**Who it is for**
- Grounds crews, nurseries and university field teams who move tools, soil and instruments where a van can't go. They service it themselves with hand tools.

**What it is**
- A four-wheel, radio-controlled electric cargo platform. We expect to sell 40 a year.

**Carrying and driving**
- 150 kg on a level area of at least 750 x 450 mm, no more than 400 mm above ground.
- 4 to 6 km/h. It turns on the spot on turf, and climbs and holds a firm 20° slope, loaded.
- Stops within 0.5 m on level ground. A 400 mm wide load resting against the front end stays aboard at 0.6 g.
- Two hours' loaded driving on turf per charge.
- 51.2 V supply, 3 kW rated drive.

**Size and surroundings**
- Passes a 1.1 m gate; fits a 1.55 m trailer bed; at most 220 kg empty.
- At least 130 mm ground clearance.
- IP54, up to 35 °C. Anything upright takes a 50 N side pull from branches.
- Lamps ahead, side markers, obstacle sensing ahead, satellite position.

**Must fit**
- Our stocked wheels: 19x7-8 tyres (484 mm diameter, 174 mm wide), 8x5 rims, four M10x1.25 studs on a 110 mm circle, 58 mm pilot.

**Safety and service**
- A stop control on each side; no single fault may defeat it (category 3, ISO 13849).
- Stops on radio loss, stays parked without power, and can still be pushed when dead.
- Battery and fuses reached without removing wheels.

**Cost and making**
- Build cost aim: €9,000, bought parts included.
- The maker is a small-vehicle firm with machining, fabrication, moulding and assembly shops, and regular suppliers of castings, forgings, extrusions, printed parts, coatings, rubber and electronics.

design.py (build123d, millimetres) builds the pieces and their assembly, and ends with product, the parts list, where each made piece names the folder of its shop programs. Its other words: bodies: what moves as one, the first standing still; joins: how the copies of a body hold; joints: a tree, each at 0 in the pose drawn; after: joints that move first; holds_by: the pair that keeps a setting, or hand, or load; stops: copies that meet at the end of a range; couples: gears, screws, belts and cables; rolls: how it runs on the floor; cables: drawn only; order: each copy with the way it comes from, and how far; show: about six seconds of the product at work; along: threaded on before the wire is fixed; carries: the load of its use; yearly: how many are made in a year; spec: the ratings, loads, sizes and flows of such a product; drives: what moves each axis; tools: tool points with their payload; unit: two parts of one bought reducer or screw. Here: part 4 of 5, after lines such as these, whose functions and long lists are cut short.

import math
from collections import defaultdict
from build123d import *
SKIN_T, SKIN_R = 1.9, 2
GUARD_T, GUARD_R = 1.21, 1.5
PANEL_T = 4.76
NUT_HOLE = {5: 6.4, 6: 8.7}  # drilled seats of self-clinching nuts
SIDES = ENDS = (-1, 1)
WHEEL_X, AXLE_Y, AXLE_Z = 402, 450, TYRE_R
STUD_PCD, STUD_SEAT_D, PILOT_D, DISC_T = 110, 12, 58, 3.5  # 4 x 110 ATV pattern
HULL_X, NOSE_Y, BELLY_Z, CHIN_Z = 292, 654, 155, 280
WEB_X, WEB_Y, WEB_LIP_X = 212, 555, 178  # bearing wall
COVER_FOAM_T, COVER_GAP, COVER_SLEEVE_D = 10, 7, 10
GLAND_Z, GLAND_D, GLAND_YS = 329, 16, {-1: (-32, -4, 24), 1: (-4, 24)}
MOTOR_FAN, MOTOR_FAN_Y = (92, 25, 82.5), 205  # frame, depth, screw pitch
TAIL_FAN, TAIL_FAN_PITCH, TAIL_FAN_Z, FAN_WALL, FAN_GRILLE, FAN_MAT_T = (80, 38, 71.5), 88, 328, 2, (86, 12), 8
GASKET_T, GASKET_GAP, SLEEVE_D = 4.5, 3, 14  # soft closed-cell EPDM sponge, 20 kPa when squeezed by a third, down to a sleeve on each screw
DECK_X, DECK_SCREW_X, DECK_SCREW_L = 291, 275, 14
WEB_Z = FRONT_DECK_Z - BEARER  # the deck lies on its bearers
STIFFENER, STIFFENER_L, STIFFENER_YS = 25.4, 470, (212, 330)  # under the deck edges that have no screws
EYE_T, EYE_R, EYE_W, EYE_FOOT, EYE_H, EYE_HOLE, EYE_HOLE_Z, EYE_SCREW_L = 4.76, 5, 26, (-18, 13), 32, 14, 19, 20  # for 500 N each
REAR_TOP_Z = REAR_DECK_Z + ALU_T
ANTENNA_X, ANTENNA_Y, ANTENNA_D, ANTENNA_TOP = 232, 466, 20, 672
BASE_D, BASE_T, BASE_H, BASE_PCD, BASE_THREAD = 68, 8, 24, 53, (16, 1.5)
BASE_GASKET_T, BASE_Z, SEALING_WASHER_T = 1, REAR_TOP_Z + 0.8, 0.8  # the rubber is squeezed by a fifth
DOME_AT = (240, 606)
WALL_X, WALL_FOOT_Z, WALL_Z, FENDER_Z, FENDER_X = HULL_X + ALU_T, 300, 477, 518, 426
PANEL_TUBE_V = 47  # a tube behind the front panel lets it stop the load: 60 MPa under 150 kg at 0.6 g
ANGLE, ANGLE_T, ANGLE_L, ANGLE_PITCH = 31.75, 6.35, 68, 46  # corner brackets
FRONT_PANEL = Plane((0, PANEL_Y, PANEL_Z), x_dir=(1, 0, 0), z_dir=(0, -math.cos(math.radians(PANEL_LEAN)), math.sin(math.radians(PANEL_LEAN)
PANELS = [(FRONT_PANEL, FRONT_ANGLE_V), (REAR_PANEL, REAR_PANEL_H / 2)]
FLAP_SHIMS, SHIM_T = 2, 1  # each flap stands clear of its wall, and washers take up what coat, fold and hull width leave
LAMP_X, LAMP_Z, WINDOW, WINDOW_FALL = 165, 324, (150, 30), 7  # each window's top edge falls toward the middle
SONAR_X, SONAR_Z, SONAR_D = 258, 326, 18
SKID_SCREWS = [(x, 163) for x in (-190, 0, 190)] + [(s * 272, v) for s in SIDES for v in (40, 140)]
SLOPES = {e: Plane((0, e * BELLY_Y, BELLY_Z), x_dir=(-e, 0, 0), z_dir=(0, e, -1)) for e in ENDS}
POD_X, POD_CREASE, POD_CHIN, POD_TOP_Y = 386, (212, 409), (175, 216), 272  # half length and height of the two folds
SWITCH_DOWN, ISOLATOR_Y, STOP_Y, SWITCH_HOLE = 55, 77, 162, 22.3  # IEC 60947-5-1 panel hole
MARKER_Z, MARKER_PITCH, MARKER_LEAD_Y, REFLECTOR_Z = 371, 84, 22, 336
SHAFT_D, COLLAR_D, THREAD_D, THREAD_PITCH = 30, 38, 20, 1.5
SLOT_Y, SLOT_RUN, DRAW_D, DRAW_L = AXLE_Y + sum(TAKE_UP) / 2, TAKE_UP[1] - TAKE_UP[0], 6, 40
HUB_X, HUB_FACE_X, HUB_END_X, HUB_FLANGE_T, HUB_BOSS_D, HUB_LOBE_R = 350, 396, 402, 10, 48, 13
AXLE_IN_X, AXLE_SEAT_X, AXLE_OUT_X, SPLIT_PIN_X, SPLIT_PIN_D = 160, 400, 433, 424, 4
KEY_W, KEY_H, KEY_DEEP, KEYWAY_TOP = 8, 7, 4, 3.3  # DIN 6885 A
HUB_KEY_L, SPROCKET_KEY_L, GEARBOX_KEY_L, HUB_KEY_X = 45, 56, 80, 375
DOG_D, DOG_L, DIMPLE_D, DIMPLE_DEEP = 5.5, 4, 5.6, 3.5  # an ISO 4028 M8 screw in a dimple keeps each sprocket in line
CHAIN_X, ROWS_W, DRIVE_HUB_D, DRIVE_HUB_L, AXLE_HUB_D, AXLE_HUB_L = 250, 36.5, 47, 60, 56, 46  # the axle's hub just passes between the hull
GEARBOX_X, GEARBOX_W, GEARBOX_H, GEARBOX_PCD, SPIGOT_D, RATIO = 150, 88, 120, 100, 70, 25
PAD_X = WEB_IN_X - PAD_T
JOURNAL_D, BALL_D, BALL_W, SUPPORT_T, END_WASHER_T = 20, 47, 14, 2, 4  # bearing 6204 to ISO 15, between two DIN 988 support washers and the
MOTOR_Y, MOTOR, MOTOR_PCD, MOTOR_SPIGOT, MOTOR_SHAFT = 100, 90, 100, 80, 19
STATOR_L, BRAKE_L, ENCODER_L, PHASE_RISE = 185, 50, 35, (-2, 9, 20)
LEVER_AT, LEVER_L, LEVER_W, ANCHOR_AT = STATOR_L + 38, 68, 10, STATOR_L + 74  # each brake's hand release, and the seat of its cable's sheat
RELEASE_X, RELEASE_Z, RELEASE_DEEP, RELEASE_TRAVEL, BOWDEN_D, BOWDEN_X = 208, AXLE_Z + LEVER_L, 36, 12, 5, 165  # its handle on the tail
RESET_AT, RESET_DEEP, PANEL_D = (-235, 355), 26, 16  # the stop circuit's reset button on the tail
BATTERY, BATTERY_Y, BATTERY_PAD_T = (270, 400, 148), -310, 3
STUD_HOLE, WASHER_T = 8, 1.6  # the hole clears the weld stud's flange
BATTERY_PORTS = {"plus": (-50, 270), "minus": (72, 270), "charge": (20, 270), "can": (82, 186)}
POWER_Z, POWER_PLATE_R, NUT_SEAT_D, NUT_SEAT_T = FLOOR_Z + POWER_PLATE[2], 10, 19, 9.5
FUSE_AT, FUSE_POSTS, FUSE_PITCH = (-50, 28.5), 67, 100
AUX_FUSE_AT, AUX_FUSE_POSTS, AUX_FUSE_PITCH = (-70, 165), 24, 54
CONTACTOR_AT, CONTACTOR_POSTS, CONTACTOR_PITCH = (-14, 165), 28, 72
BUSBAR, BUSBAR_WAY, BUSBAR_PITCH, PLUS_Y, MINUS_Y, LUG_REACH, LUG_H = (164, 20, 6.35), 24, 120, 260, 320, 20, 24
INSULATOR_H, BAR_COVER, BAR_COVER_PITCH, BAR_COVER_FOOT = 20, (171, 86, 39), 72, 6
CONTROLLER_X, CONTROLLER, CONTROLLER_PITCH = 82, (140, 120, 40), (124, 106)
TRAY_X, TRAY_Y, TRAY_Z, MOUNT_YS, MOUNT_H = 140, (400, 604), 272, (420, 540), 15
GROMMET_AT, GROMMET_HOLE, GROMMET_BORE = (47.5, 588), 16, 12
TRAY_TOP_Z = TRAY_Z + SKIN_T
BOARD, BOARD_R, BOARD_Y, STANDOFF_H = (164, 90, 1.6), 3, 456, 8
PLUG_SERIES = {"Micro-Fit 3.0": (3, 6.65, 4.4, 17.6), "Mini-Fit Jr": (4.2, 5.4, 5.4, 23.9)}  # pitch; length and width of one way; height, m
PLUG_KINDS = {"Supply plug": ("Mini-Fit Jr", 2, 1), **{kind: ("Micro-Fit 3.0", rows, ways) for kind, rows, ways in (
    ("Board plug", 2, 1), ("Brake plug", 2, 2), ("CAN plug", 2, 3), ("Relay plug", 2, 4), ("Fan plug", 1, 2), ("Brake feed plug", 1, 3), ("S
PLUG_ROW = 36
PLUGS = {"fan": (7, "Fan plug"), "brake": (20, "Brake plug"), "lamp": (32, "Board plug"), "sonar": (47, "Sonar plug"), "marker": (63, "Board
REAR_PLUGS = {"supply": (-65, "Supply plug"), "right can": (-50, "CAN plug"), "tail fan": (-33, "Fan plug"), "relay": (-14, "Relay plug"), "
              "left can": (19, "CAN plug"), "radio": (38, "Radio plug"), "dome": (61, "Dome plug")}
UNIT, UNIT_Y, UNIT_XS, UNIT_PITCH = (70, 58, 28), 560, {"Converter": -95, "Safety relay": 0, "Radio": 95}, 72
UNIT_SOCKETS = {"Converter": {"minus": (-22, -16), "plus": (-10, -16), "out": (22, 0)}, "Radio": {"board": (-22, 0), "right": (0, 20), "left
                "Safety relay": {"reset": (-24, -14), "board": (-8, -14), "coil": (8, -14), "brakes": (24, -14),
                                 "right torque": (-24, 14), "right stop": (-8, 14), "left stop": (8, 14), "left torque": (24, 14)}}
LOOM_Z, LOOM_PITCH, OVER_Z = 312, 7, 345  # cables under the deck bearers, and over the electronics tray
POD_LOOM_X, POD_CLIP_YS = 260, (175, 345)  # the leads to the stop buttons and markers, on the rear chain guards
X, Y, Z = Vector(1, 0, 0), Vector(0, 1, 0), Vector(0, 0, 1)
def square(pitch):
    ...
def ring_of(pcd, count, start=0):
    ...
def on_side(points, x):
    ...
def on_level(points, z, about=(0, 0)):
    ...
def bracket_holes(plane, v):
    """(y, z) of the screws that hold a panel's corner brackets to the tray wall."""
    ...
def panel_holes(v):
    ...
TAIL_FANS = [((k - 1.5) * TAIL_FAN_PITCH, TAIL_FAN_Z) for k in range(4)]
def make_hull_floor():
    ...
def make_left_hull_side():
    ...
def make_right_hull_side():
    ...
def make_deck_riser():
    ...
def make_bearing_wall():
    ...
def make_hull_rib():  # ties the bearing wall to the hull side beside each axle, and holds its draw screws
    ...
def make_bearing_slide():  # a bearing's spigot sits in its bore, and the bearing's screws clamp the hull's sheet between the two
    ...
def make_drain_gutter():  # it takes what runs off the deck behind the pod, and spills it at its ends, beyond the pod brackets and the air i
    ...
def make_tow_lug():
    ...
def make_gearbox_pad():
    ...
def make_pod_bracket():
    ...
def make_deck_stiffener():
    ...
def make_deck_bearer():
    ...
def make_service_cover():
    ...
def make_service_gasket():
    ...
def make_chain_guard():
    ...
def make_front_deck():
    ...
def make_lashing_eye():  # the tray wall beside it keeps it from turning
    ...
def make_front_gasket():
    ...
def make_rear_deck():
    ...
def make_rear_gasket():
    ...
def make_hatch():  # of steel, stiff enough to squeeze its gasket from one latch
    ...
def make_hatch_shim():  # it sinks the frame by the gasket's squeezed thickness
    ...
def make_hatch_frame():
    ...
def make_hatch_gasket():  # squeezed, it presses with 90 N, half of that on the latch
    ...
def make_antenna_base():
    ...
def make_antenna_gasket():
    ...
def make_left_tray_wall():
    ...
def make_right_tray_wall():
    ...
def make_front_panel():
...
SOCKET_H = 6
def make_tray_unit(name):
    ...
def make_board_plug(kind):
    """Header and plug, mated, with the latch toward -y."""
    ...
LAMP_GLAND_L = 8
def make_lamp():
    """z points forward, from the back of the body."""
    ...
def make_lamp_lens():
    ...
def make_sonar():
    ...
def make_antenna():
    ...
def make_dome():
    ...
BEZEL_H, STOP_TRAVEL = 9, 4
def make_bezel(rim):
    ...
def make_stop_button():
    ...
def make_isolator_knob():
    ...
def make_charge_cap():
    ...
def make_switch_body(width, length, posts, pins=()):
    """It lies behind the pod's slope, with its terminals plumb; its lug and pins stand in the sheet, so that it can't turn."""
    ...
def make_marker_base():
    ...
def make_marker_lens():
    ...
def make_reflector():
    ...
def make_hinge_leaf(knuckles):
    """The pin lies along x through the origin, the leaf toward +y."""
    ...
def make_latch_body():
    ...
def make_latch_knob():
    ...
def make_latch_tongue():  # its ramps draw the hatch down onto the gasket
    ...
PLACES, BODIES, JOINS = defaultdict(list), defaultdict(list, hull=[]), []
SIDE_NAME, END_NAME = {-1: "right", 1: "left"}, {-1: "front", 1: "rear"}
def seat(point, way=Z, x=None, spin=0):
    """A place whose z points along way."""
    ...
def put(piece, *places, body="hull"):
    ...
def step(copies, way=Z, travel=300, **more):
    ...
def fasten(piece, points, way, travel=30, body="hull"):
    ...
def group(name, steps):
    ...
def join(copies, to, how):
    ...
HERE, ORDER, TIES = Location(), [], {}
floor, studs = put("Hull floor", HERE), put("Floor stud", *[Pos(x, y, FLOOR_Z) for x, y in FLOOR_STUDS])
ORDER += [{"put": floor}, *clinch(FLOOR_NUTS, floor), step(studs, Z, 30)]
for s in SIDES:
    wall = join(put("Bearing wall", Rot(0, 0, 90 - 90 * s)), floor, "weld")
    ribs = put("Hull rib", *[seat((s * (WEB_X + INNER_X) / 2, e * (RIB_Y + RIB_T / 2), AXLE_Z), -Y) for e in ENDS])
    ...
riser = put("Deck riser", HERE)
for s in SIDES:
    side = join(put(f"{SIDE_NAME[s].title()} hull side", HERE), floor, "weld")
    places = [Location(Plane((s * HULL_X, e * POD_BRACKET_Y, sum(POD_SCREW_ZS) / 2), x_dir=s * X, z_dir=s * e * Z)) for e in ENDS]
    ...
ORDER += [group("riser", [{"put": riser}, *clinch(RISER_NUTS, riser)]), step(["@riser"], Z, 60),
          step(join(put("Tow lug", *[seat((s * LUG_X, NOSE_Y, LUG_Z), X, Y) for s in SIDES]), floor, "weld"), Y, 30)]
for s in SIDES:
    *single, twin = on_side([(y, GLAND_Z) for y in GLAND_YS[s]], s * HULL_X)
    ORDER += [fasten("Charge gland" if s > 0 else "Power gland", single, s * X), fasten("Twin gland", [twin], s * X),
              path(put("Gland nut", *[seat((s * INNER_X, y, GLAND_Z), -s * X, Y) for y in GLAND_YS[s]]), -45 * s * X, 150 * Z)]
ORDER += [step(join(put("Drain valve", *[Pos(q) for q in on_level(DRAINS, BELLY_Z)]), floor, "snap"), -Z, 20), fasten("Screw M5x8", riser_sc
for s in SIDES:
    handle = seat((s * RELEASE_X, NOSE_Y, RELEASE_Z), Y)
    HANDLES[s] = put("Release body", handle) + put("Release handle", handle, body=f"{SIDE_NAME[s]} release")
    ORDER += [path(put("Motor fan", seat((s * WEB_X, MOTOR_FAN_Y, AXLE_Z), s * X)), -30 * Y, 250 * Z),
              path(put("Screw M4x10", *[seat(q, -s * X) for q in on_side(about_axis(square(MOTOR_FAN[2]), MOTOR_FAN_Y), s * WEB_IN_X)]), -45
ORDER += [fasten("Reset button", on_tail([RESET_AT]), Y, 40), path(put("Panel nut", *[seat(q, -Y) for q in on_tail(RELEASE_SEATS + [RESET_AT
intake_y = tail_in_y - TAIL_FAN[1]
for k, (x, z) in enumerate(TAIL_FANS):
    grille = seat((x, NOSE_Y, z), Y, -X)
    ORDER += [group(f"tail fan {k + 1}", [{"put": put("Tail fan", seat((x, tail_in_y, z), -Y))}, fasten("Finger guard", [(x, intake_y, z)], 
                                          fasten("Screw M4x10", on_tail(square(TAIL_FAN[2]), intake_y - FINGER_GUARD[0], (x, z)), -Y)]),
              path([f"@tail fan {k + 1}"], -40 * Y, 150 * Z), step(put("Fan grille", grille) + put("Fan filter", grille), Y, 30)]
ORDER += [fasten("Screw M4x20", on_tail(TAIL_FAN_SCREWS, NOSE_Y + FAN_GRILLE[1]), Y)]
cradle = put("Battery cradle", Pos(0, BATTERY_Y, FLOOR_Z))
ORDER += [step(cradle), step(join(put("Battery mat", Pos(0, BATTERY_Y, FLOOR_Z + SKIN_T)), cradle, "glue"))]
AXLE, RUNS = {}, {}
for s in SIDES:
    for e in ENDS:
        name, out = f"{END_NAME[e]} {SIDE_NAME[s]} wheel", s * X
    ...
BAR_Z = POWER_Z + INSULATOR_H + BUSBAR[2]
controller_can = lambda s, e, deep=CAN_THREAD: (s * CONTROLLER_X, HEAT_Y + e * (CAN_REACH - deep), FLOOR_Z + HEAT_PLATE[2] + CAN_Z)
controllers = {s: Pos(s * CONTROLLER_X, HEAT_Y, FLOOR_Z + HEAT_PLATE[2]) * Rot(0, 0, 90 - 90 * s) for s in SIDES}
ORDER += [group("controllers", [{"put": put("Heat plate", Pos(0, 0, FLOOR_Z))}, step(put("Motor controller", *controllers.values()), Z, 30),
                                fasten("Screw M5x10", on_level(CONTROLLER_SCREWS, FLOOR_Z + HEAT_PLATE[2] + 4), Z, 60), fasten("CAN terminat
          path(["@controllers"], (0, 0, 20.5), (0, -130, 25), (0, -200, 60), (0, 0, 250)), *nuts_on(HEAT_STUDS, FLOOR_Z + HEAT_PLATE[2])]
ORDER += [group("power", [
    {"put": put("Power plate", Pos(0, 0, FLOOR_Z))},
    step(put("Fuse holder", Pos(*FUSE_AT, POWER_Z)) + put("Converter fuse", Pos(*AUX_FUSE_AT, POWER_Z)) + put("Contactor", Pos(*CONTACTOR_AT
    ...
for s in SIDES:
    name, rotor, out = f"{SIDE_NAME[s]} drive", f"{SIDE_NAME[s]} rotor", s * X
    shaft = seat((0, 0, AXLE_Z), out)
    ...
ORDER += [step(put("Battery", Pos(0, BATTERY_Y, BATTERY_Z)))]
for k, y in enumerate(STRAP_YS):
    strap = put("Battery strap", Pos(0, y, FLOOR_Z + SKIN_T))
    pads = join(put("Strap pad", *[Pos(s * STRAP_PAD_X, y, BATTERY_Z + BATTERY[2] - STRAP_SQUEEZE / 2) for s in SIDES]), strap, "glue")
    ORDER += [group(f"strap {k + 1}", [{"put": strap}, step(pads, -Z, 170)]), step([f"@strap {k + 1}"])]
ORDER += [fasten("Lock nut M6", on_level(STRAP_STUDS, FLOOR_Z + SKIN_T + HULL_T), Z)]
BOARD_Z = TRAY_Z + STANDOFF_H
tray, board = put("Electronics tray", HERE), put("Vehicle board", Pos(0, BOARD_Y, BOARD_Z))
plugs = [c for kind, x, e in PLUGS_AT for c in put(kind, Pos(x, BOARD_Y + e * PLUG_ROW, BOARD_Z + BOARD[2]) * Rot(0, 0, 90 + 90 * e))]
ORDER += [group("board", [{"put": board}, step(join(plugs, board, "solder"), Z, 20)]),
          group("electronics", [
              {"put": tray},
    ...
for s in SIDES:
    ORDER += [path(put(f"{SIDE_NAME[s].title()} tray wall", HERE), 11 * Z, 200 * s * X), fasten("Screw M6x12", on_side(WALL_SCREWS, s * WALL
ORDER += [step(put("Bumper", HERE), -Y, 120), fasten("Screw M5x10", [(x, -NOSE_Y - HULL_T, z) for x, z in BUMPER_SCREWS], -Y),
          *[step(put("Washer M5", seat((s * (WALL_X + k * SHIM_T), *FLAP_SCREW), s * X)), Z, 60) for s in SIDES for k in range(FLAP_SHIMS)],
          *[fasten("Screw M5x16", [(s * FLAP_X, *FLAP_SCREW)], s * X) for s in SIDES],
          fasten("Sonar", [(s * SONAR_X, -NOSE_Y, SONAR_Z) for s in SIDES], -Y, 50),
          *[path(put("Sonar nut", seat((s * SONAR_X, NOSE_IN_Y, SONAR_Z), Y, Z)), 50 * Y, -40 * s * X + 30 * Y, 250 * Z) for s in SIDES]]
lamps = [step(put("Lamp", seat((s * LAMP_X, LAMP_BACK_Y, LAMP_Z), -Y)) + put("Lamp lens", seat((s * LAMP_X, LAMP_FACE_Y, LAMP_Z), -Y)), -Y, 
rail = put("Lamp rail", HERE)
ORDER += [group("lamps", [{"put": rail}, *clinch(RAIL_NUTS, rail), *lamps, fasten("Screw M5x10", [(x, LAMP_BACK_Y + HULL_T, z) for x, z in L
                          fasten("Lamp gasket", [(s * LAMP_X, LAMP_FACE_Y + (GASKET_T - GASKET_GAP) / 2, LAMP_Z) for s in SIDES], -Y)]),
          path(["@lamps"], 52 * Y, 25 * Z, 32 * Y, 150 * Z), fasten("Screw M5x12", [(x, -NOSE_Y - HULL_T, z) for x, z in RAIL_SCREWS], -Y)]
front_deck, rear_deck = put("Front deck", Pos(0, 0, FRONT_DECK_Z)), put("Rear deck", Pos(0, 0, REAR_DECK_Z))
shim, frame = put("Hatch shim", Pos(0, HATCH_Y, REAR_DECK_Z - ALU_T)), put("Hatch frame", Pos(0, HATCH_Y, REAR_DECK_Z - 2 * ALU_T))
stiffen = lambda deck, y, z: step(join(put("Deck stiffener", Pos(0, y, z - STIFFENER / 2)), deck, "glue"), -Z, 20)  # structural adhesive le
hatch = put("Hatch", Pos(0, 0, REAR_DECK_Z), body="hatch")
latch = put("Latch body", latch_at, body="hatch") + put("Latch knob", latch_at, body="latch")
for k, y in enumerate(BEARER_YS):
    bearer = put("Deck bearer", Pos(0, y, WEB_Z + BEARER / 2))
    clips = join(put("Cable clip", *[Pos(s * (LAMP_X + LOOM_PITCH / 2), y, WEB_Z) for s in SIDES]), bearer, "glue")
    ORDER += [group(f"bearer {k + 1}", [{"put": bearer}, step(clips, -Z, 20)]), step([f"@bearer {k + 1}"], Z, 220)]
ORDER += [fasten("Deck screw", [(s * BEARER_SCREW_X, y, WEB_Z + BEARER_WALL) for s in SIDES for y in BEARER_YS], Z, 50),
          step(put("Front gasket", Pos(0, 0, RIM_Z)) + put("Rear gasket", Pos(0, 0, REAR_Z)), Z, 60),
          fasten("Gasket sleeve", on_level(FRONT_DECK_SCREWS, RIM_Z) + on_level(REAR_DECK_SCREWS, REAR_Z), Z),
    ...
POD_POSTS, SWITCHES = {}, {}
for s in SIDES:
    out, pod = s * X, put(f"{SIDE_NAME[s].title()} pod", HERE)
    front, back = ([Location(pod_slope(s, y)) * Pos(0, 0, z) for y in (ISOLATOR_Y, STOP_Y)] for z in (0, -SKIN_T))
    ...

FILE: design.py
for name, (plane, v) in zip(("Front panel", "Rear panel"), PANELS):
    corners = [Location(plane) * Location(Plane((s * HULL_X, v, -PANEL_T), x_dir=-s * X, z_dir=-s * Y)) for s in SIDES]
    panel = put(name, Location(plane))
    if plane is FRONT_PANEL:
        tube = join(put("Deck stiffener", Location(plane) * Pos(0, PANEL_TUBE_V, -PANEL_T - STIFFENER / 2)), panel, "glue")
        ORDER += [group("front panel", [{"put": panel}, step(tube, -plane.z_dir, 20)])]
        panel = ["@front panel"]
    ORDER += [step(put("Corner bracket", *corners), plane.z_dir, 50),
              *[fasten("Screw M5x16", on_side(bracket_holes(plane, v), s * WALL_X), s * X) for s in SIDES],
              *[fasten("Lock nut M5", on_side(bracket_holes(plane, v), s * (HULL_X - ANGLE_T)), -s * X) for s in SIDES],
              step(panel, plane.z_dir, 60), fasten("Screw M5x10", [plane.from_local_coords(q) for q in panel_holes(v)], plane.z_dir)]

for slope in SLOPES.values():
    ORDER += [step(put("Skid plate", Location(slope)), slope.z_dir, 40), fasten("Screw M5x10", [slope.from_local_coords((*q, SKIN_T)) for q in SKID_SCREWS], slope.z_dir)]

# Hubs and wheels. Each hub goes onto its seat with anti-seize paste
TYRES = {}
for (s, e), (name, axle) in AXLE.items():
    out, hub = s * X, put("Hub", axle, body=name)
    pin = put("Split pin", axle * Pos(0, 0, SPLIT_PIN_X) * Rot(0, 90, 0), body=name)
    nut = put("Castle nut", axle * Pos(0, 0, HUB_END_X + 3), body=name)
    TYRES[name] = put("Tyre", seat((s * WHEEL_X, e * AXLE_Y, AXLE_Z), X, spin=5), body=name)
    ORDER += [group(f"{name} hub", [{"put": hub}, step(join(put("Wheel stud", *[axle * Pos(q) for q in on_level(HUB_STUDS, HUB_BACK_X)], body=name), hub, "press"), -out, 40)]),
              step([f"@{name} hub"], out, 100), step(put("Washer M20", axle * Pos(0, 0, HUB_END_X), body=name), out, 40), step(nut, out, 40),
              step(pin, (axle * Pos(1, 0, 0)).position - axle.position, 40),
              step(put("Rim", axle * Pos(0, 0, WHEEL_X), body=name) + TYRES[name], out, 220),
              step(put("Wheel nut", *[axle * Pos(q) for q in on_level(HUB_STUDS, HUB_FACE_X + DISC_T)], body=name), out, 120)]


# ---------------------------------------------------------------- cables
def cable(d, colour, *corners, ends=("hull", "hull")):
    """A cable along the hull through corners, each rounded to 3.2 diameters."""
    points = [Vector(q) for q in corners]
    ways = [(b - a).normalized() for a, b in zip(points, points[1:])]
    through = [(points[0], ways[0])]
    for q, a, b in zip(points[1:], ways, ways[1:]):
        back = 3.2 * d * math.tan(math.radians(a.get_angle(b) / 2))
        through += [(q - a * back, a), (q + b * back, b)]
    through.append((points[-1], ways[-1]))
    bodies = [ends[0], *["hull"] * (len(through) - 2), ends[1]]
    return {"d": d, "finish": f"{colour} rubber", "through": [[body, [round(v, 1) for v in q], [round(v, 3) for v in w]] for body, (q, w) in zip(bodies, through)]}


def arch(d, colour, start, end, z, *between):
    """From one upright terminal to another, over the level z."""
    return cable(d, colour, start, (start[0], start[1], z), *[(*q, z)[:3] for q in between], (end[0], end[1], z), end)


def pod_loop(s, gland_y, post_y, low):
    """From a gland down round the pod's inside, and up to a terminal."""
    x = POD_POSTS[s].X
    return [(s * 150, gland_y, GLAND_Z), (x, gland_y, GLAND_Z), (x, gland_y, low), (x, post_y, low), (x, post_y, POD_POSTS[s].Z)]


battery_port = lambda name: (BATTERY_PORTS[name][0], BATTERY_Y + BATTERY[1] / 2 + 15, BATTERY_PORTS[name][1])
fuse_post = lambda e: (FUSE_AT[0], FUSE_AT[1] + e * FUSE_POSTS / 2, POWER_Z + FUSE_H)
aux_post = lambda e: (AUX_FUSE_AT[0], AUX_FUSE_AT[1] + e * AUX_FUSE_POSTS / 2, POWER_Z + AUX_FUSE_H)
contactor_post = lambda x, y=0: (CONTACTOR_AT[0] + x, CONTACTOR_AT[1] + y, POWER_Z + CONTACTOR_H + POST_H)
lug = lambda name: (LUGS_AT[name][0] * BUSBAR_WAY, LUGS_AT[name][1] + lug_way(LUGS_AT[name][1]) * LUG_REACH, BAR_Z + LUG_H)
controller_post = lambda s, x: tuple((controllers[s] * Pos(x, 0, CONTROLLER[2] + POST_H)).position)
plug = lambda x, kind, e: (x, BOARD_Y + e * PLUG_ROW, BOARD_Z + BOARD[2] + PLUG_SERIES[PLUG_KINDS[kind][0]][-1])
rear_plug = lambda name: plug(*REAR_PLUGS[name], 1)
socket = lambda unit, name: (UNIT_XS[unit] + UNIT_SOCKETS[unit][name][0], UNIT_Y + UNIT_SOCKETS[unit][name][1], TRAY_TOP_Z + UNIT[2] + SOCKET_H)
in_grommet = lambda s, x, y: (s * (GROMMET_AT[0] + x), GROMMET_AT[1] + y)
fan_lead = lambda k, x: (TAIL_FANS[k][0] + x, intake_y + 6, TAIL_FAN_Z - TAIL_FAN[0] / 2)

# Supply rails
#   51.2 V  battery, 50 Ah, 160 A peak -> 150 A fuse -> isolator -> contactor -> plus busbar -> two motor controllers (25 and 16 mm2); minus busbar back
#           each controller is set to draw 70 A at most, so with the converter's 3 A the pack gives 143 A at most, and 77 A at the rated power
#           the charging socket goes to the battery's own fused port; neither pole touches the hull
#   24 V    converter, 10 A, fed through a 10 A fuse from ahead of the contactor -> vehicle board (5.7 A, fused at 8) -> lamps, markers, fans, safety relay
#   24 V safe  three separate outputs of the safety relay, each through both its channels in series, and each in cables and sockets of its own:
#           1 the contactor's coil (0.2 A);  2 the controllers' safe torque off inputs, a two-core cable to each;  3 both brakes (1.2 A), through the board's brake feed plug
#           either of 1 and 2 takes the torque away alone, and neither touches the board's copper on its live side
#   12 V    board, 1 A -> radio and ultrasonic sensors;  5 V, 1 A -> satellite dome;  3.3 V -> processor and CAN
# Loads and inputs
#   each motor (40 A rated, limited to 80 A): its controller, three 10 mm2 leads;  its encoder, Hall sensors and thermistor, by which the controller derates: the feedback socket
#   each brake (0.6 A): the board's switches;  the switch on its release lever: an input of the board, which won't drive while a brake is freed by hand
#           a 43 V suppressor in series with each flyback diode lets the brake close in about 25 ms, or 0.03 m at full speed; the contactor has its own
#   lamps (0.75 A each) and markers, the six fans (2.5 A together), and the return of the contactor's coil, which drops on radio loss: a switch of the board each
#   ultrasonic sensors: 12 V echo and trigger, through the board's dividers and transistors
#   stop buttons: two channels with cross-fault detection, through two contacts in each button, a four-core cable to each (category 3 to ISO 13849)
#           the relay comes back only when the tail's reset button is pressed and let go, and the contactor's mirror contact (in the coil's cable) shows it open
#           the relay's signal contact tells the processor of a stop. It opens the brakes' switches too, and won't drive again if the brake feed stayed live or a controller reports its torque on
#   CAN     120 ohm terminator - right controller - board - left controller - battery, which has the other 120 ohm
CABLES = [
    cable(10, "red", battery_port("plus"), (*fuse_post(-1)[:2], BATTERY_PORTS["plus"][1]), fuse_post(-1)),
    cable(10, "red", fuse_post(1), (*fuse_post(1)[:2], 300), (FUSE_AT[0], GLAND_YS[-1][1], 300), *pod_loop(-1, GLAND_YS[-1][1], ISOLATOR_Y - 15, 240)),
    cable(10, "red", feed := contactor_post(-CONTACTOR_POSTS / 2), (*feed[:2], 300), (feed[0], GLAND_YS[-1][0], 300), *pod_loop(-1, GLAND_YS[-1][0], ISOLATOR_Y + 15, 224)),
    arch(10, "red", contactor_post(CONTACTOR_POSTS / 2), lug("plus in"), 290),
    cable(10, "black", battery_port("minus"), (*lug("minus in")[:2], BATTERY_PORTS["minus"][1]), lug("minus in")),
    cable(7, "orange", port := battery_port("charge"), (port[0], GLAND_YS[1][0], port[2]), (port[0], GLAND_YS[1][0], GLAND_Z), *pod_loop(1, GLAND_YS[1][0], ISOLATOR_Y - 15, 240)[1:]),
    arch(3.5, "red", contactor_post(*CONTACTOR_SOCKETS["tap"]), aux_post(1), 265),
    arch(3.5, "red", aux_post(-1), socket("Converter", "plus"), 320, (-60, 330), (-105, 400)),
    arch(3.5, "black", lug("converter"), socket("Converter", "minus"), 320, (-117, 400)),
    arch(4, "red", socket("Converter", "out"), rear_plug("supply"), 326),
    arch(4, "grey", socket("Safety relay", "board"), rear_plug("relay"), 326),
    arch(4, "white", socket("Safety relay", "brakes"), rear_plug("brake feed"), 324),
    arch(4, "grey", socket("Radio", "board"), rear_plug("radio"), 326),
    cable(4, "yellow", coil := socket("Safety relay", "coil"), (*coil[:2], 332), (0, 510, 332), (0, 400, 332), (-14, 330, 324), (*contactor_post(*CONTACTOR_SOCKETS["coil"])[:2], 324), contactor_post(*CONTACTOR_SOCKETS["coil"])),
    cable(4, "blue", reset := socket("Safety relay", "reset"), (*reset[:2], RESET_AT[1]), (RESET_AT[0], 596, RESET_AT[1]), (RESET_AT[0], NOSE_Y - RESET_DEEP, RESET_AT[1])),
    cable(3, "black", fan := rear_plug("tail fan"), (*fan[:2], 318), (*in_grommet(-1, -2, -3), 318), (*in_grommet(-1, -2, -3), 258), (*fan_lead(2, -18)[:2], 258), fan_lead(2, -18)),
    *[arch(3, "black", fan_lead(k, 30), fan_lead(k + 1, -30), 276) for k in range(3)],
    arch(4, "grey", rear_plug("dome"), (*DOME_AT, REAR_TOP_Z - 14), 355),
    cable(4, "purple", bus := controller_can(1, -1), (bus[0], 380, bus[2]), (95, 350, bus[2]), (95, -30, bus[2]), (bus[0], -70, bus[2]), battery_port("can")),
]
for s in SIDES:
    x, y, lead = s * GEARBOX_X, GLAND_YS[s][-1], s * (GEARBOX_X - MOTOR / 2 - 10)
    can, feedback = rear_plug(f"{SIDE_NAME[s]} can"), controller_post(s, FEEDBACK_AT)
    start = lambda name, turn: [q := plug(s * PLUGS[name][0], PLUGS[name][1], -1), (*q[:2], OVER_Z), (q[0], turn, OVER_Z)]
    forward = lambda across, turn: [(s * across, turn, OVER_Z), (s * across, 310, LOOM_Z), (s * across, -530, LOOM_Z)]
    torque_off, (drop_x, drop_y) = socket("Safety relay", f"{SIDE_NAME[s]} torque"), in_grommet(s, 3, 0)
    torque_in = tuple((controllers[s] * Pos(TORQUE_OFF_AT[0], s * TORQUE_OFF_AT[1], CONTROLLER[2] + POST_H)).position)
    stop, pod_x, loop_x = socket("Safety relay", f"{SIDE_NAME[s]} stop"), POD_POSTS[s].X, s * (HULL_X + 34)

    def to_pod(k, turn, z, low):
        """Through the clips on the chain guard and the twin gland, and down in the pod."""
        across, along, clipped = s * (POD_LOOM_X + k * LOOM_PITCH / 2), y + k * TWIN_PITCH / 2, 2 * WEB_Z + GUARD_T - LOOM_Z
        return [(across, turn, z), (across, POD_CLIP_YS[1] + 12, clipped), (across, POD_CLIP_YS[0] - 20, clipped), (across, along, GLAND_Z), (loop_x, along, GLAND_Z), (loop_x, along, low)]

    CABLES += [
        arch(8, "red", lug(f"plus {s}"), controller_post(s, CONTROLLER_POSTS[0]), 250),
        arch(8, "black", lug(f"minus {s}"), controller_post(s, CONTROLLER_POSTS[1]), 250),
        *[cable(7, colour, (lead, MOTOR_Y + 178, AXLE_Z + rise), (lead, 385, AXLE_Z + rise), (post[0], 420, AXLE_Z + rise), (*post[:2], AXLE_Z + rise), post)
          for colour, rise, post in zip(("blue", "green", "yellow"), PHASE_RISE, (controller_post(s, k) for k in CONTROLLER_POSTS[2:]))],
        cable(5, "grey", (x + 10, MOTOR_Y + STATOR_L + BRAKE_L + ENCODER_L + 8, AXLE_Z + 8), (x + 10, 392, AXLE_Z + 8), (feedback[0], 425, AXLE_Z + 8), (*feedback[:2], AXLE_Z + 8), feedback),
        cable(4, "purple", can, (*can[:2], 334), (drop_x, 530, 334), (drop_x, drop_y, 334), (drop_x, drop_y, 250), (s * CONTROLLER_X, 535, controller_can(s, 1)[2]), controller_can(s, 1)),
        cable(4, "yellow", torque_off, (*torque_off[:2], 326), (*in_grommet(s, -2, 3), 326), (*in_grommet(s, -2, 3), 236), (*torque_in[:2], 236), torque_in),
        cable(3, "black", *start("fan", 353), (s * 130, 353, OVER_Z), (s * 130, 290, 300), (s * 130, MOTOR_FAN_Y, 300), (s * 201, MOTOR_FAN_Y, 300), (s * 201, MOTOR_FAN_Y, 274), (s * WEB_X, MOTOR_FAN_Y, 274)),
        cable(4, "white", *start("brake", 361), (x, 361, OVER_Z), (x, MOTOR_Y + STATOR_L + 20, OVER_Z), (x, MOTOR_Y + STATOR_L + 20, AXLE_Z + MOTOR / 2 + 8)),
        cable(BOWDEN_D, "black", (s * RELEASE_X, NOSE_Y + PISTON_Z, RELEASE_Z), (s * RELEASE_X, 604, RELEASE_Z), (s * BOWDEN_X, 565, RELEASE_Z), (s * BOWDEN_X, 396, RELEASE_Z),
              (x, 372, RELEASE_Z), (x, MOTOR_Y + LEVER_AT + LEVER_W / 2, RELEASE_Z),
              ends=(f"{SIDE_NAME[s]} release", f"{SIDE_NAME[s]} brake lever")),
        cable(4, "black", *start("lamp", 369), *forward(LAMP_X, 369), (s * LAMP_X, -575, LAMP_Z + 2), (s * LAMP_X, LAMP_BACK_Y + LAMP_GLAND_L, LAMP_Z + 2)),
        cable(4, "grey", *start("sonar", 377), *forward(LAMP_X + LOOM_PITCH, 377), (s * (LAMP_X + LOOM_PITCH), -580, SONAR_Z), (s * SONAR_X, -580, SONAR_Z), (s * SONAR_X, 32 - NOSE_Y, SONAR_Z)),
        cable(4, "black", *start("marker", 385), *to_pod(-1, 385, OVER_Z, 235), (loop_x, -70, 235), (loop_x, -70, MARKER_Z), (s * 360, MARKER_LEAD_Y, MARKER_Z), (s * POD_X, MARKER_LEAD_Y, MARKER_Z)),
        cable(4, "yellow", stop, (*stop[:2], 358), (stop[0], 403, 358), *to_pod(1, 403, 358, 225), (loop_x, 118, 225), (loop_x, 118, 345), (pod_x, STOP_Y, 345), (pod_x, STOP_Y, POD_POSTS[s].Z)),
        arch(5, "black", socket("Radio", SIDE_NAME[s]), (s * ANTENNA_X, ANTENNA_Y, BASE_Z + BASE_H - 42), OVER_Z, (s * ANTENNA_X, socket("Radio", SIDE_NAME[s])[1])),
    ]


def placed(name, piece):
    return [place * piece for place in PLACES[name]]


def handed(piece, plane):
    """The other hand of a bought unit."""
    with BuildPart() as p:
        mirror(piece, about=plane)
    return p.part


if __name__ == "__main__":
    assembly = Compound(children=[
        *placed("Hull floor", make_hull_floor()),  # Hull floor
        *placed("Left hull side", make_left_hull_side()),  # Left hull side
        *placed("Right hull side", make_right_hull_side()),  # Right hull side
        *placed("Deck riser", make_deck_riser()),  # Deck riser
        *placed("Bearing wall", make_bearing_wall()),  # Bearing wall
        *placed("Hull rib", make_hull_rib()),  # Hull rib
        *placed("Bearing slide", make_bearing_slide()),  # Bearing slide
        *placed("Drain gutter", make_drain_gutter()),  # Drain gutter
        *placed("Tow lug", make_tow_lug()),  # Tow lug
        *placed("Gearbox pad", make_gearbox_pad()),  # Gearbox pad
        *placed("Pod bracket", make_pod_bracket()),  # Pod bracket
        *placed("Bumper", make_bumper()),  # Bumper
        *placed("Corner bracket", make_corner_bracket()),  # Corner bracket
        *placed("Hatch", make_hatch()),  # Hatch
        *placed("Lamp rail", make_lamp_rail()),  # Lamp rail
        *placed("Battery strap", make_battery_strap()),  # Battery strap
        *placed("Lashing eye", make_lashing_eye()),  # Lashing eye
        *placed("Drive spacer", make_drive_spacer()),  # Drive spacer
        *placed("Front deck", make_front_deck()),  # Front deck
        *placed("Rear deck", make_rear_deck()),  # Rear deck
        *placed("Hatch shim", make_hatch_shim()),  # Hatch shim
        *placed("Hatch frame", make_hatch_frame()),  # Hatch frame
        *placed("Left tray wall", make_left_tray_wall()),  # Left tray wall
        *placed("Right tray wall", make_right_tray_wall()),  # Right tray wall
        *placed("Skid plate", make_skid_plate()),  # Skid plate
        *placed("Service cover", make_service_cover()),  # Service cover
        *placed("Front panel", make_front_panel()),  # Front panel
        *placed("Rear panel", make_rear_panel()),  # Rear panel
        *placed("Left pod", make_left_pod()),  # Left pod
        *placed("Right pod", make_right_pod()),  # Right pod
        *placed("Chain guard", make_chain_guard()),  # Chain guard
        *placed("Battery cradle", make_battery_cradle()),  # Battery cradle
        *placed("Electronics tray", make_electronics_tray()),  # Electronics tray
        *placed("Heat plate", make_heat_plate()),  # Heat plate
        *placed("Deck bearer", make_deck_bearer()),  # Deck bearer
        *placed("Deck stiffener", make_deck_stiffener()),  # Deck stiffener
        *placed("Seal carrier", make_seal_carrier()),  # Seal carrier
        *placed("Drive bearing plate", make_drive_bearing_plate()),  # Drive bearing plate
        *placed("Antenna base", make_antenna_base()),  # Antenna base
        *placed("Axle", make_axle()),  # Axle
        *placed("Drive shaft", make_drive_shaft()),  # Drive shaft
        *placed("Hub", make_hub()),  # Hub
        *placed("Busbar", make_busbar()),  # Busbar
        *placed("Power plate", make_power_plate()),  # Power plate
        *placed("Front gasket", make_front_gasket()),  # Front gasket
        *placed("Rear gasket", make_rear_gasket()),  # Rear gasket
        *placed("Hatch gasket", make_hatch_gasket()),  # Hatch gasket
        *placed("Service gasket", make_service_gasket()),  # Service gasket
        *placed("Lamp gasket", make_lamp_gasket()),  # Lamp gasket
        *placed("Battery mat", make_battery_mat()),  # Battery mat
        *placed("Strap pad", make_strap_pad()),  # Strap pad
        *placed("Antenna gasket", make_antenna_gasket()),  # Antenna gasket
        *placed("Board cover", make_board_cover()),  # Board cover
        *placed("Busbar cover", make_busbar_cover()),  # Busbar cover
        *placed("Vehicle board", make_vehicle_board()),  # Vehicle board
        *placed("Screw M10x45", make_cap_screw(10, 45)),  # Screw M10x45
        *placed("Screw M5x8", make_cap_screw(5, 8)),  # Screw M5x8
        *placed("Screw M5x10", make_cap_screw(5, 10)),  # Screw M5x10
        *placed("Screw M5x20", make_cap_screw(5, 20)),  # Screw M5x20
        *placed("Screw M5x16", make_cap_screw(5, 16)),  # Screw M5x16
        *placed("Screw M6x8", make_cap_screw(6, 8)),  # Screw M6x8
        *placed("Screw M10x25", make_cap_screw(10, 25)),  # Screw M10x25
        *placed("Screw M6x10", make_cap_screw(6, 10)),  # Screw M6x10
        *placed("Screw M6x20", make_cap_screw(6, 20)),  # Screw M6x20
        *placed("Screw M3x6", make_cap_screw(3, 6)),  # Screw M3x6
        *placed("Screw M4x10", make_cap_screw(4, 10)),  # Screw M4x10
        *placed("Screw M6x12", make_cap_screw(6, 12)),  # Screw M6x12
        *placed("Screw M5x12", make_cap_screw(5, 12)),  # Screw M5x12
        *placed("Screw M4x20", make_cap_screw(4, 20)),  # Screw M4x20
        *placed("Screw M4x16", make_cap_screw(4, 16)),  # Screw M4x16
        *placed("Lock nut M3", make_lock_nut(3)),  # Lock nut M3
        *placed("Lock nut M4", make_lock_nut(4)),  # Lock nut M4
        *placed("Lock nut M5", make_lock_nut(5)),  # Lock nut M5
        *placed("Lock nut M6", make_lock_nut(6)),  # Lock nut M6
        *placed("Washer M6", make_ring(6.4, 12, WASHER_T)),  # Washer M6
        *placed("Washer M5", make_ring(5.3, 10, SHIM_T)),  # Washer M5
        *placed("Washer M10", make_ring(10.5, 20, 2)),  # Washer M10
        *placed("Washer M20", make_ring(21, 37, 3)),  # Washer M20
        *placed("Clinch nut M4", make_clinch_nut(4, 5.4, 7.9, 2)),  # Clinch nut M4
        *placed("Clinch nut M6", make_clinch_nut(6, NUT_HOLE[6], 11, 4)),  # Clinch nut M6
        *placed("Blind nut M5", make_blind_nut(5)),  # Blind nut M5
        *placed("Blind nut M6", make_blind_nut(6)),  # Blind nut M6
        *placed("Thin nut M12", make_nut(12, 6)),  # Thin nut M12
        *placed("Wheel nut", make_lock_nut(10)),  # Wheel nut
        *placed("O-ring", make_o_ring()),  # O-ring
        *placed("End screw", make_button_screw(END_D, 16)),  # End screw
        *placed("Motor bolt", make_hex_bolt(6, 20, 4)),  # Motor bolt
        *placed("Sealing washer", make_ring(4.3, 9, SEALING_WASHER_T)),  # Sealing washer
        *placed("Axle nut", make_axle_nut()),  # Axle nut
        *placed("Gasket sleeve", make_ring(6.4, SLEEVE_D, GASKET_GAP)),  # Gasket sleeve
        *placed("Cover sleeve", make_ring(6.4, COVER_SLEEVE_D, COVER_GAP)),  # Cover sleeve
        *placed("Button screw", make_button_screw(3, 10)),  # Button screw
        *placed("Deck screw", make_button_screw(6, DECK_SCREW_L, 13.6)),  # Deck screw
        *placed("Lashing screw", make_button_screw(6, EYE_SCREW_L, 13.6)),  # Lashing screw
        *placed("Plate screw", make_button_screw(8, 16)),  # Plate screw
        *placed("Draw screw", make_cap_screw(DRAW_D, DRAW_L)),  # Draw screw
        *placed("Set screw", make_set_screw()),  # Set screw
        *placed("Dog screw", make_dog_screw()),  # Dog screw
        *placed("Standoff", make_ring(3, 4.2, STANDOFF_H)),  # Standoff
        *placed("Floor stud", make_floor_stud()),  # Floor stud
        *placed("End washer", make_ring(8.4, 25, END_WASHER_T)),  # End washer
        *placed("Support washer", make_ring(JOURNAL_D + 0.1, 28, SUPPORT_T)),  # Support washer
        *placed("Tongue washer", make_ring(4.3, 12, 1)),  # Tongue washer
        *placed("Castle nut", make_castle_nut()),  # Castle nut
        *placed("Split pin", make_split_pin()),  # Split pin
        *placed("Wheel stud", make_wheel_stud()),  # Wheel stud
        *placed("Key 45", make_key(HUB_KEY_L)),  # Key 45
        *placed("Key 56", make_key(SPROCKET_KEY_L)),  # Key 56
        *placed("Key 80", make_key(GEARBOX_KEY_L)),  # Key 80
        *placed("Power gland", make_gland(10.2, 0)),  # Power gland
        *placed("Charge gland", make_gland(7.2, 0)),  # Charge gland
        *placed("Twin gland", make_gland(4.2, -TWIN_PITCH / 2, TWIN_PITCH / 2)),  # Twin gland
        *placed("Gland nut", make_nut(GLAND_D, 3, 19)),  # Gland nut
        *placed("Drain valve", make_drain_valve()),  # Drain valve
        *placed("Grommet", make_grommet()),  # Grommet
        *placed("Panel nut", make_nut(PANEL_D, 3.5, 20)),  # Panel nut
        *placed("Rubber mount", make_rubber_mount()),  # Rubber mount
        *placed("Cable clip", make_cable_clip()),  # Cable clip
        *placed("Cable lug", make_lug()),  # Cable lug
        *placed("Busbar insulator", make_insulator()),  # Busbar insulator

        *placed("Tyre", make_tyre()),  # Tyre
        *placed("Rim", make_rim()),  # Rim
        *placed("Bearing housing", make_bearing_housing()),  # Bearing housing
        *placed("Bearing insert", make_bearing_insert()),  # Bearing insert
        *placed("Shaft seal", make_shaft_seal()),  # Shaft seal
        *placed("Drive bearing inner ring", make_ring(JOURNAL_D, 28.6, BALL_W)),  # Drive bearing inner ring
        *placed("Drive bearing outer ring", make_ring(29.2, BALL_D, BALL_W)),  # Drive bearing outer ring
        *placed("Axle sprocket", make_axle_sprocket()),  # Axle sprocket
        *placed("Drive sprocket", make_drive_sprocket()),  # Drive sprocket
        *placed("Chain", make_chain()),  # Chain
        *placed("Right gearbox", make_gearbox()),  # Right gearbox
        *placed("Left gearbox", handed(make_gearbox(), Plane.XZ)),  # Left gearbox
        *placed("Gearbox output", make_gearbox_output()),  # Gearbox output
        *placed("Gearbox input", make_gearbox_input()),  # Gearbox input
        *placed("Right motor", make_motor()),  # Right motor
        *placed("Left motor", handed(make_motor(), Plane.XZ)),  # Left motor
        *placed("Motor rotor", make_motor_rotor()),  # Motor rotor
        *placed("Motor brake", make_motor_brake()),  # Motor brake
        *placed("Brake lever", make_brake_lever()),  # Brake lever
        *placed("Release body", make_release_body()),  # Release body
        *placed("Release handle", make_release_handle()),  # Release handle
        *placed("Motor encoder", make_motor_encoder()),  # Motor encoder
        *placed("Battery", make_battery()),  # Battery
        *placed("Fuse holder", make_fuse_holder()),  # Fuse holder
        *placed("Converter fuse", make_converter_fuse()),  # Converter fuse
        *placed("Contactor", make_contactor()),  # Contactor
        *placed("Motor controller", make_motor_controller()),  # Motor controller
        *placed("CAN terminator", make_can_terminator()),  # CAN terminator
        *placed("Motor fan", make_fan(*MOTOR_FAN)),  # Motor fan
        *placed("Tail fan", make_fan(*TAIL_FAN)),  # Tail fan
        *placed("Fan grille", make_fan_grille()),  # Fan grille
        *placed("Fan filter", make_fan_filter()),  # Fan filter
        *placed("Finger guard", make_finger_guard()),  # Finger guard
        *placed("Inlet grille", make_inlet_grille()),  # Inlet grille
        *placed("Inlet filter", make_inlet_filter()),  # Inlet filter
        *placed("Reset button", make_reset_button()),  # Reset button
        *placed("Converter", make_tray_unit("Converter")),  # Converter
        *placed("Safety relay", make_tray_unit("Safety relay")),  # Safety relay
        *placed("Radio", make_tray_unit("Radio")),  # Radio
        *placed("Board plug", make_board_plug("Board plug")),  # Board plug
        *placed("Supply plug", make_board_plug("Supply plug")),  # Supply plug
        *placed("Brake plug", make_board_plug("Brake plug")),  # Brake plug
        *placed("Brake feed plug", make_board_plug("Brake feed plug")),  # Brake feed plug
        *placed("CAN plug", make_board_plug("CAN plug")),  # CAN plug
        *placed("Relay plug", make_board_plug("Relay plug")),  # Relay plug
        *placed("Fan plug", make_board_plug("Fan plug")),  # Fan plug
        *placed("Sonar plug", make_board_plug("Sonar plug")),  # Sonar plug
        *placed("Radio plug", make_board_plug("Radio plug")),  # Radio plug
        *placed("Dome plug", make_board_plug("Dome plug")),  # Dome plug
        *placed("Lamp", make_lamp()),  # Lamp
        *placed("Lamp lens", make_lamp_lens()),  # Lamp lens
        *placed("Sonar", make_sonar()),  # Sonar
        *placed("Sonar nut", make_nut(SONAR_D, 4, 24)),  # Sonar nut
        *placed("Antenna", make_antenna()),  # Antenna
        *placed("Satellite dome", make_dome()),  # Satellite dome
        *placed("Stop bezel", make_bezel([(15, 0), (15, 7), (12, BEZEL_H)])),  # Stop bezel
        *placed("Stop button", make_stop_button()),  # Stop button
        *placed("Stop contacts", make_switch_body(36, 32, (0,))),  # Stop contacts
        *placed("Isolator bezel", make_bezel([(27, 0), (27, 4), (23, BEZEL_H)])),  # Isolator bezel
        *placed("Isolator knob", make_isolator_knob()),  # Isolator knob
        *placed("Isolator", make_switch_body(46, 52, (-15, 15), ISOLATOR_PINS)),  # Isolator
        *placed("Charge cap", make_charge_cap()),  # Charge cap
        *placed("Charge socket", make_switch_body(36, 46, (-15,))),  # Charge socket
        *placed("Marker base", make_marker_base()),  # Marker base
        *placed("Marker lens", make_marker_lens()),  # Marker lens
        *placed("Reflector", make_reflector()),  # Reflector
        *placed("Deck hinge leaf", make_hinge_leaf([(-15, -5.1), (5.1, 15)])),  # Deck hinge leaf
        *placed("Hatch hinge leaf", make_hinge_leaf([(-5, 5)])),  # Hatch hinge leaf
        *placed("Latch body", make_latch_body()),  # Latch body
        *placed("Latch knob", make_latch_knob()),  # Latch knob
        *placed("Latch tongue", make_latch_tongue()),  # Latch tongue
        *placed("Latch nut", make_nut(PANEL_D, 3.5, 20)),  # Latch nut
    ])

# ---------------------------------------------------------------- product
BLACK, YELLOW, STEEL, ALU = "#17191b paint", "#ffc800 paint", "mild steel S235", "aluminium 5052-H32"


def made(material, finish, *names, **more):
    return {n: {"folder": n.lower().replace(" ", "_"), "material": material, "finish": finish, **more} for n in names}


def bought(name, finish, material, grams, *threads, **more):
    return {"bought": name, "finish": finish, "material": material, "grams": grams, **({"threads": list(threads)} if threads else {}), **more}


def thread(male, d, pitch, start, end):
    return {"male": male, "d": d, "pitch": pitch, "from": list(start), "to": list(end)}


def axial(male, d, pitch, z0, z1):
    return thread(male, d, pitch, (0, 0, z0), (0, 0, z1))


def gearbox_threads(s):
    return [thread(False, 10, 1.5, (a, b, PAD_X), (a, b, PAD_X - 18)) for a, b in ring_of(GEARBOX_PCD, 4, 45)] + [
        thread(False, 6, 1, (a, -s * MOTOR_Y, GEARBOX_X + b), (a, -s * (MOTOR_Y - 16), GEARBOX_X + b)) for a, b in ring_of(MOTOR_PCD, 4, 45)]


WHEEL = "ATV wheel: tyre 19x7-8 on a steel rim 8x5, 4x110"
UNIT_BEARING = "piloted flange bearing unit UCFC206, sealed"
GEARBOX = "bevel-helical gearbox 25:1, hollow shaft 25, 110 N m rated, 220 N m peak"
SERVO = ("brushless servo motor 48 V 1500 W, 3000 rpm, 4.8 N m, class F, with 24 V 4.5 N m spring brake, its hand release lever and switch, "
         "thermistor, Hall sensors and 1024-line encoder")
RELEASE = "pull cable with a sealed twist-to-lock T-handle, M16 bulkhead with two flats"
OUTLET = "louvred fan filter 80 with its mat, IP54"
INTAKE = "louvred snap-in cabinet filter for a 92 x 92 cut-out, with its mat and seal, IP54"
LAMP = "LED bar lamp 24 V 18 W, sealed"
MARKER = "LED side marker lamp 24 V 1 W, amber"
HINGE = "stainless butt hinge 30 x 40"
LATCH = "key-locking quarter-turn wing latch M16 with two flats, a detent and a dust shutter, key free only when locked"
STOP = "latching emergency stop head 40, twist to release, for a 22.3 hole"
HANDLE = "rotary isolator handle with a detent every 90 degrees, for a 22.3 hole"
SCREWS = [n for n in PLACES if n.startswith("Screw M")]

product = {
    "name": "Four-wheel electric cargo platform",
    "yearly": 40,
    "pieces": {
        **made(STEEL, BLACK, "Hull floor", "Left hull side", "Right hull side", "Deck riser", "Bearing wall", "Hull rib", "Drain gutter", "Tow lug", "Gearbox pad", "Pod bracket", "Bumper", "Corner bracket", "Hatch"),
        **made(STEEL, "zinc steel", "Lamp rail", "Battery strap", "Lashing eye", "Drive spacer", "Bearing slide"),
        **made(ALU, BLACK, "Front deck", "Rear deck", "Hatch shim", "Hatch frame", "Left tray wall", "Right tray wall", "Skid plate", "Service cover"),
        **made("aluminium 6061-T6", YELLOW, "Front panel", "Rear panel"),
        **made(ALU, YELLOW, "Left pod", "Right pod"),
        **made(ALU, "aluminium", "Chain guard", "Battery cradle", "Electronics tray", "Heat plate"),
        **made("aluminium 6063-T6", "aluminium", "Deck bearer", "Deck stiffener"),
        **made("aluminium 6061-T6", "aluminium", "Seal carrier", "Drive bearing plate"),
        **made("aluminium 6061-T6", "#2b3033 paint", "Antenna base"),
        **made("alloy steel 42CrMo4", "zinc steel", "Axle"),
        **made("alloy steel 42CrMo4", "blackened steel", "Drive shaft"),
        **made("steel C45", "zinc steel", "Hub"),
        **made("copper", "tin", "Busbar"),
        **made("phenolic laminate", "#7a4a22 plastic", "Power plate"),
        **made("foam", "black rubber", "Front gasket", "Rear gasket", "Hatch gasket", "Service gasket", "Lamp gasket", "Strap pad"),
        **made("rubber EPDM", "black rubber", "Battery mat", "Antenna gasket"),
        **made("PA12", "dark grey plastic", "Board cover", "Busbar cover"),
        **made("FR4", "green plastic", "Vehicle board"),
        **{n: {"bought": "ISO4762 " + n.split()[1], "finish": "zinc steel" if n.startswith("Screw M10") else "stainless steel"} for n in SCREWS},  # class 8.8, or A2
        **{f"Lock nut M{d}": {"bought": f"ISO10511 M{d}"} for d in (3, 4, 5, 6)},
        **{f"Washer M{d}": {"bought": f"ISO7089 M{d}"} for d in (6, 10, 20)},
        "Washer M5": {"bought": "ISO7089 M5", "finish": "stainless steel"},
        **{f"Clinch nut M{d}": {"bought": f"CLINCH M{d}"} for d in (4, 6)},
        **{f"Blind nut M{d}": bought(f"closed-end self-clinching nut M{d}, unplated", "steel", "steel", grams, axial(False, d, pitch, -BLIND_SHANK, BLIND_NUT[d][-1])) for d, pitch, grams in ((5, 0.8, 2.2), (6, 1, 4.5))},
        "Thin nut M12": {"bought": "ISO4035 M12"}, "Wheel nut": {"bought": "ISO10511 M10x1.25"}, "O-ring": {"bought": "ORING 135x2.5"},
        "End screw": {"bought": "ISO7380 M8x16", "finish": "zinc steel"}, "Motor bolt": {"bought": "ISO4017 M6x20"}, "Sealing washer": {"bought": "NYLON M4"},
        "Axle nut": bought("self-locking slotted shaft nut GUK M20x1.5", "zinc steel", "steel", 30, axial(False, THREAD_D, THREAD_PITCH, 0, 10)),
        "Gasket sleeve": bought("spacer sleeve 6.4 x 14 x 3", "stainless steel", "stainless steel", 2.9),
        "Cover sleeve": bought("spacer sleeve 6.4 x 10 x 7", "stainless steel", "stainless steel", 2.6),
        "Deck screw": bought("flanged button head screw ISO 7380-2 M6x14", "stainless steel", "stainless steel", 5, axial(True, 6, 1, 0, -DECK_SCREW_L)),
        "Lashing screw": bought("flanged button head screw ISO 7380-2 M6x20", "stainless steel", "stainless steel", 6, axial(True, 6, 1, 0, -EYE_SCREW_L)),
        "Plate screw": {"bought": "ISO7380 M8x16", "finish": "zinc steel"}, "Draw screw": {"bought": f"ISO4762 M{DRAW_D}x{DRAW_L}", "finish": "zinc steel"},  # class 10.9, with a locking patch
        "Dog screw": bought("dog point set screw ISO 4028 M8x20", "blackened steel", "steel", 6, axial(True, 8, 1.25, 0, DOG_L - DOG_SCREW_L)),
        "Button screw": {"bought": "ISO7380 M3x10", "finish": "stainless steel"},
        "Set screw": {"bought": "ISO4026 M8x12"}, "Standoff": {"bought": "STANDOFF M3x8"},
        "Floor stud": bought("weld stud ISO 13918 PT M6x20", "steel", STEEL, 4.5, axial(True, 6, 1, 0.8, 20)),
        "End washer": bought("hardened thick washer 8.4 x 25 x 4", "blackened steel", "steel", 14),
        "Support washer": bought("support washer DIN 988 SS 20 x 28 x 2", "steel", "steel", 5),
        "Tongue washer": bought("washer DIN 9021 for M4, 4.3 x 12 x 1", "stainless steel", "stainless steel", 1),
        "Castle nut": bought("castle nut DIN 935 M20x1.5", "zinc steel", "steel", 70, axial(False, THREAD_D, THREAD_PITCH, 0, 22)),
        "Split pin": bought("split pin ISO 1234 4x36", "zinc steel", "steel", 4, set=True),
        "Wheel stud": bought("knurled wheel stud M10x1.25 x 28", "zinc steel", "steel", 28, axial(True, 10, 1.25, 10, 28)),  # its 12.3 knurl is drawn at the hole's size
        **{f"Key {length}": bought(f"parallel key DIN 6885 A 8x7x{length}", "steel", "steel", round(0.43 * length)) for length in (HUB_KEY_L, SPROCKET_KEY_L, GEARBOX_KEY_L)},
        **{f"{name} gland": bought(f"cable gland M16x1.5 with O-ring, for {what}", "nickel", "brass", 20, axial(True, GLAND_D, 1.5, 0, -8))
           for name, what in (("Power", "a 10 mm cable"), ("Charge", "a 7 mm cable"), ("Twin", "two 4 mm cables"))},
        "Gland nut": bought("gland lock nut M16x1.5", "nickel", "brass", 2.7, axial(False, GLAND_D, 1.5, 0, 3)),
        "Drain valve": bought("snap-in one-way drain valve for a 12 hole", "black rubber", "rubber EPDM", 1.5),
        "Grommet": bought("open snap-in grommet, bore 12, for a 16 hole", "black rubber", "rubber EPDM", 1),
        "Panel nut": bought("panel nut M16x1", "nickel", "brass", 4, axial(False, PANEL_D, 1, 0, 3.5)),
        "Rubber mount": bought("rubber mount 20 x 15, M6 male and female", "black rubber", "rubber NR", 14, axial(True, 6, 1, 0, -8), axial(False, 6, 1, MOUNT_H, MOUNT_H - 9)),
        "Cable clip": bought("self-adhesive twin clip for 4 mm cables", "black plastic", "PA6", 2),
        "Cable lug": bought("right-angle crimp lug with an insulated barrel, M6 eye", "tin", "copper", 12),
        "Busbar insulator": bought("stand-off insulator 20 high, 600 V, M5 male and female", "#a02820 plastic", "bakelite", 12,
                                   axial(True, 5, 0.8, 0, -INSULATOR_THREAD), axial(False, 5, 0.8, INSULATOR_H, INSULATOR_H - INSULATOR_THREAD)),
        "Tyre": bought(WHEEL, "#2c2e30 rubber", "rubber NR", 3700), "Rim": bought(WHEEL, BLACK, "steel", 1900),
        "Bearing housing": bought(UNIT_BEARING, "#2f4f6f paint", "cast iron", 1130), "Bearing insert": bought(UNIT_BEARING, "steel", "steel", 170),
        "Shaft seal": bought("double-lip shaft seal 30x47x7, NBR", "black rubber", "rubber NBR", 14),  # its 0.2 oversize and the lips' grip aren't drawn
        "Drive bearing inner ring": {"bought": "BEARING 6204"}, "Drive bearing outer ring": {"bought": "BEARING 6204"},
        "Axle sprocket": bought("sprocket 10B-1, 29 teeth, hardened, through hub 56 x 46, sold finished with bore 30, two keyways and two set screw holes", "blackened steel", "steel", 1560,
                                thread(False, 8, 1.25, (AXLE_HUB_D / 2, 0, 0), (SHAFT_D / 2 + KEYWAY_TOP, 0, 0)), thread(False, 8, 1.25, (0, AXLE_HUB_D / 2, 0), (0, SHAFT_D / 2, 0))),
        "Drive sprocket": bought("double sprocket for two 10B-1 chains, 13 teeth, hardened, hub 47 x 60, sold finished with bore 25 and two keyways", "blackened steel", "steel", 740),
        "Chain": bought("roller chain ISO 606 10B-1, 78 links", "steel", "steel", 1150),
        **{f"{SIDE_NAME[s].title()} gearbox": bought(GEARBOX, "#2a5fae paint", "aluminium", 3200, *gearbox_threads(s)) for s in SIDES},
        "Gearbox output": bought(GEARBOX, "steel", "steel", 1300), "Gearbox input": bought(GEARBOX, "steel", "steel", 300),
        **{f"{SIDE_NAME[s].title()} motor": bought(SERVO, "black paint", "aluminium", 3700) for s in SIDES},
        "Motor rotor": bought(SERVO, "steel", "steel", 1700), "Motor brake": bought(SERVO, "grey paint", "steel", 1100), "Motor encoder": bought(SERVO, "red plastic", "ABS", 200),
        "Brake lever": bought(SERVO, "zinc steel", "steel", 60),
        "Release body": bought(RELEASE, "nickel", "brass", 50, axial(True, PANEL_D, 1, 0, -RELEASE_DEEP)), "Release handle": bought(RELEASE, "#e0282e plastic", "PA6", 20),
        **{name: bought(f"fan 24 V {watts} W, {size[0]} x {size[1]}, {duty}, IP55, aluminium frame tapped M4", "black paint", "aluminium", grams,
                        *[thread(False, 4, 0.7, (a, b, 0), (a, b, size[1])) for a, b in square(size[2])])
           for name, size, watts, duty, grams in (("Motor fan", MOTOR_FAN, 6, "100 m3/h in free air", 150), ("Tail fan", TAIL_FAN, 12, "48 m3/h at 200 Pa", 220))},
        "Fan grille": bought(OUTLET, "black plastic", "ABS", 35), "Fan filter": bought(OUTLET, "white plastic", "foam", 2),
        "Finger guard": bought("wire finger guard for a fan 80", "chrome", "steel", 20),
        "Inlet grille": bought(INTAKE, "black plastic", "ABS", 60), "Inlet filter": bought(INTAKE, "white plastic", "foam", 3),
        "Battery": bought("LiFePO4 battery pack 51.2 V 50 Ah with BMS (protection, thermistor, CAN with its 120 ohm terminator, fused charge port), 100 A continuous, 160 A peak", "#27527a plastic", "ABS", 25000),
        "Fuse holder": bought("covered fuse holder with ANL fuse 150 A 80 V", "dark grey plastic", "PC", 160),
        "Converter fuse": bought("fuse holder with blade fuse 10 A 58 V", "dark grey plastic", "PA6", 25),
        "Contactor": bought("contactor 200 A, coil 24 V 4 W with a 40 V suppressor, with precharge resistor, mirror contact and terminal boots", "black plastic", "PA6", 450),
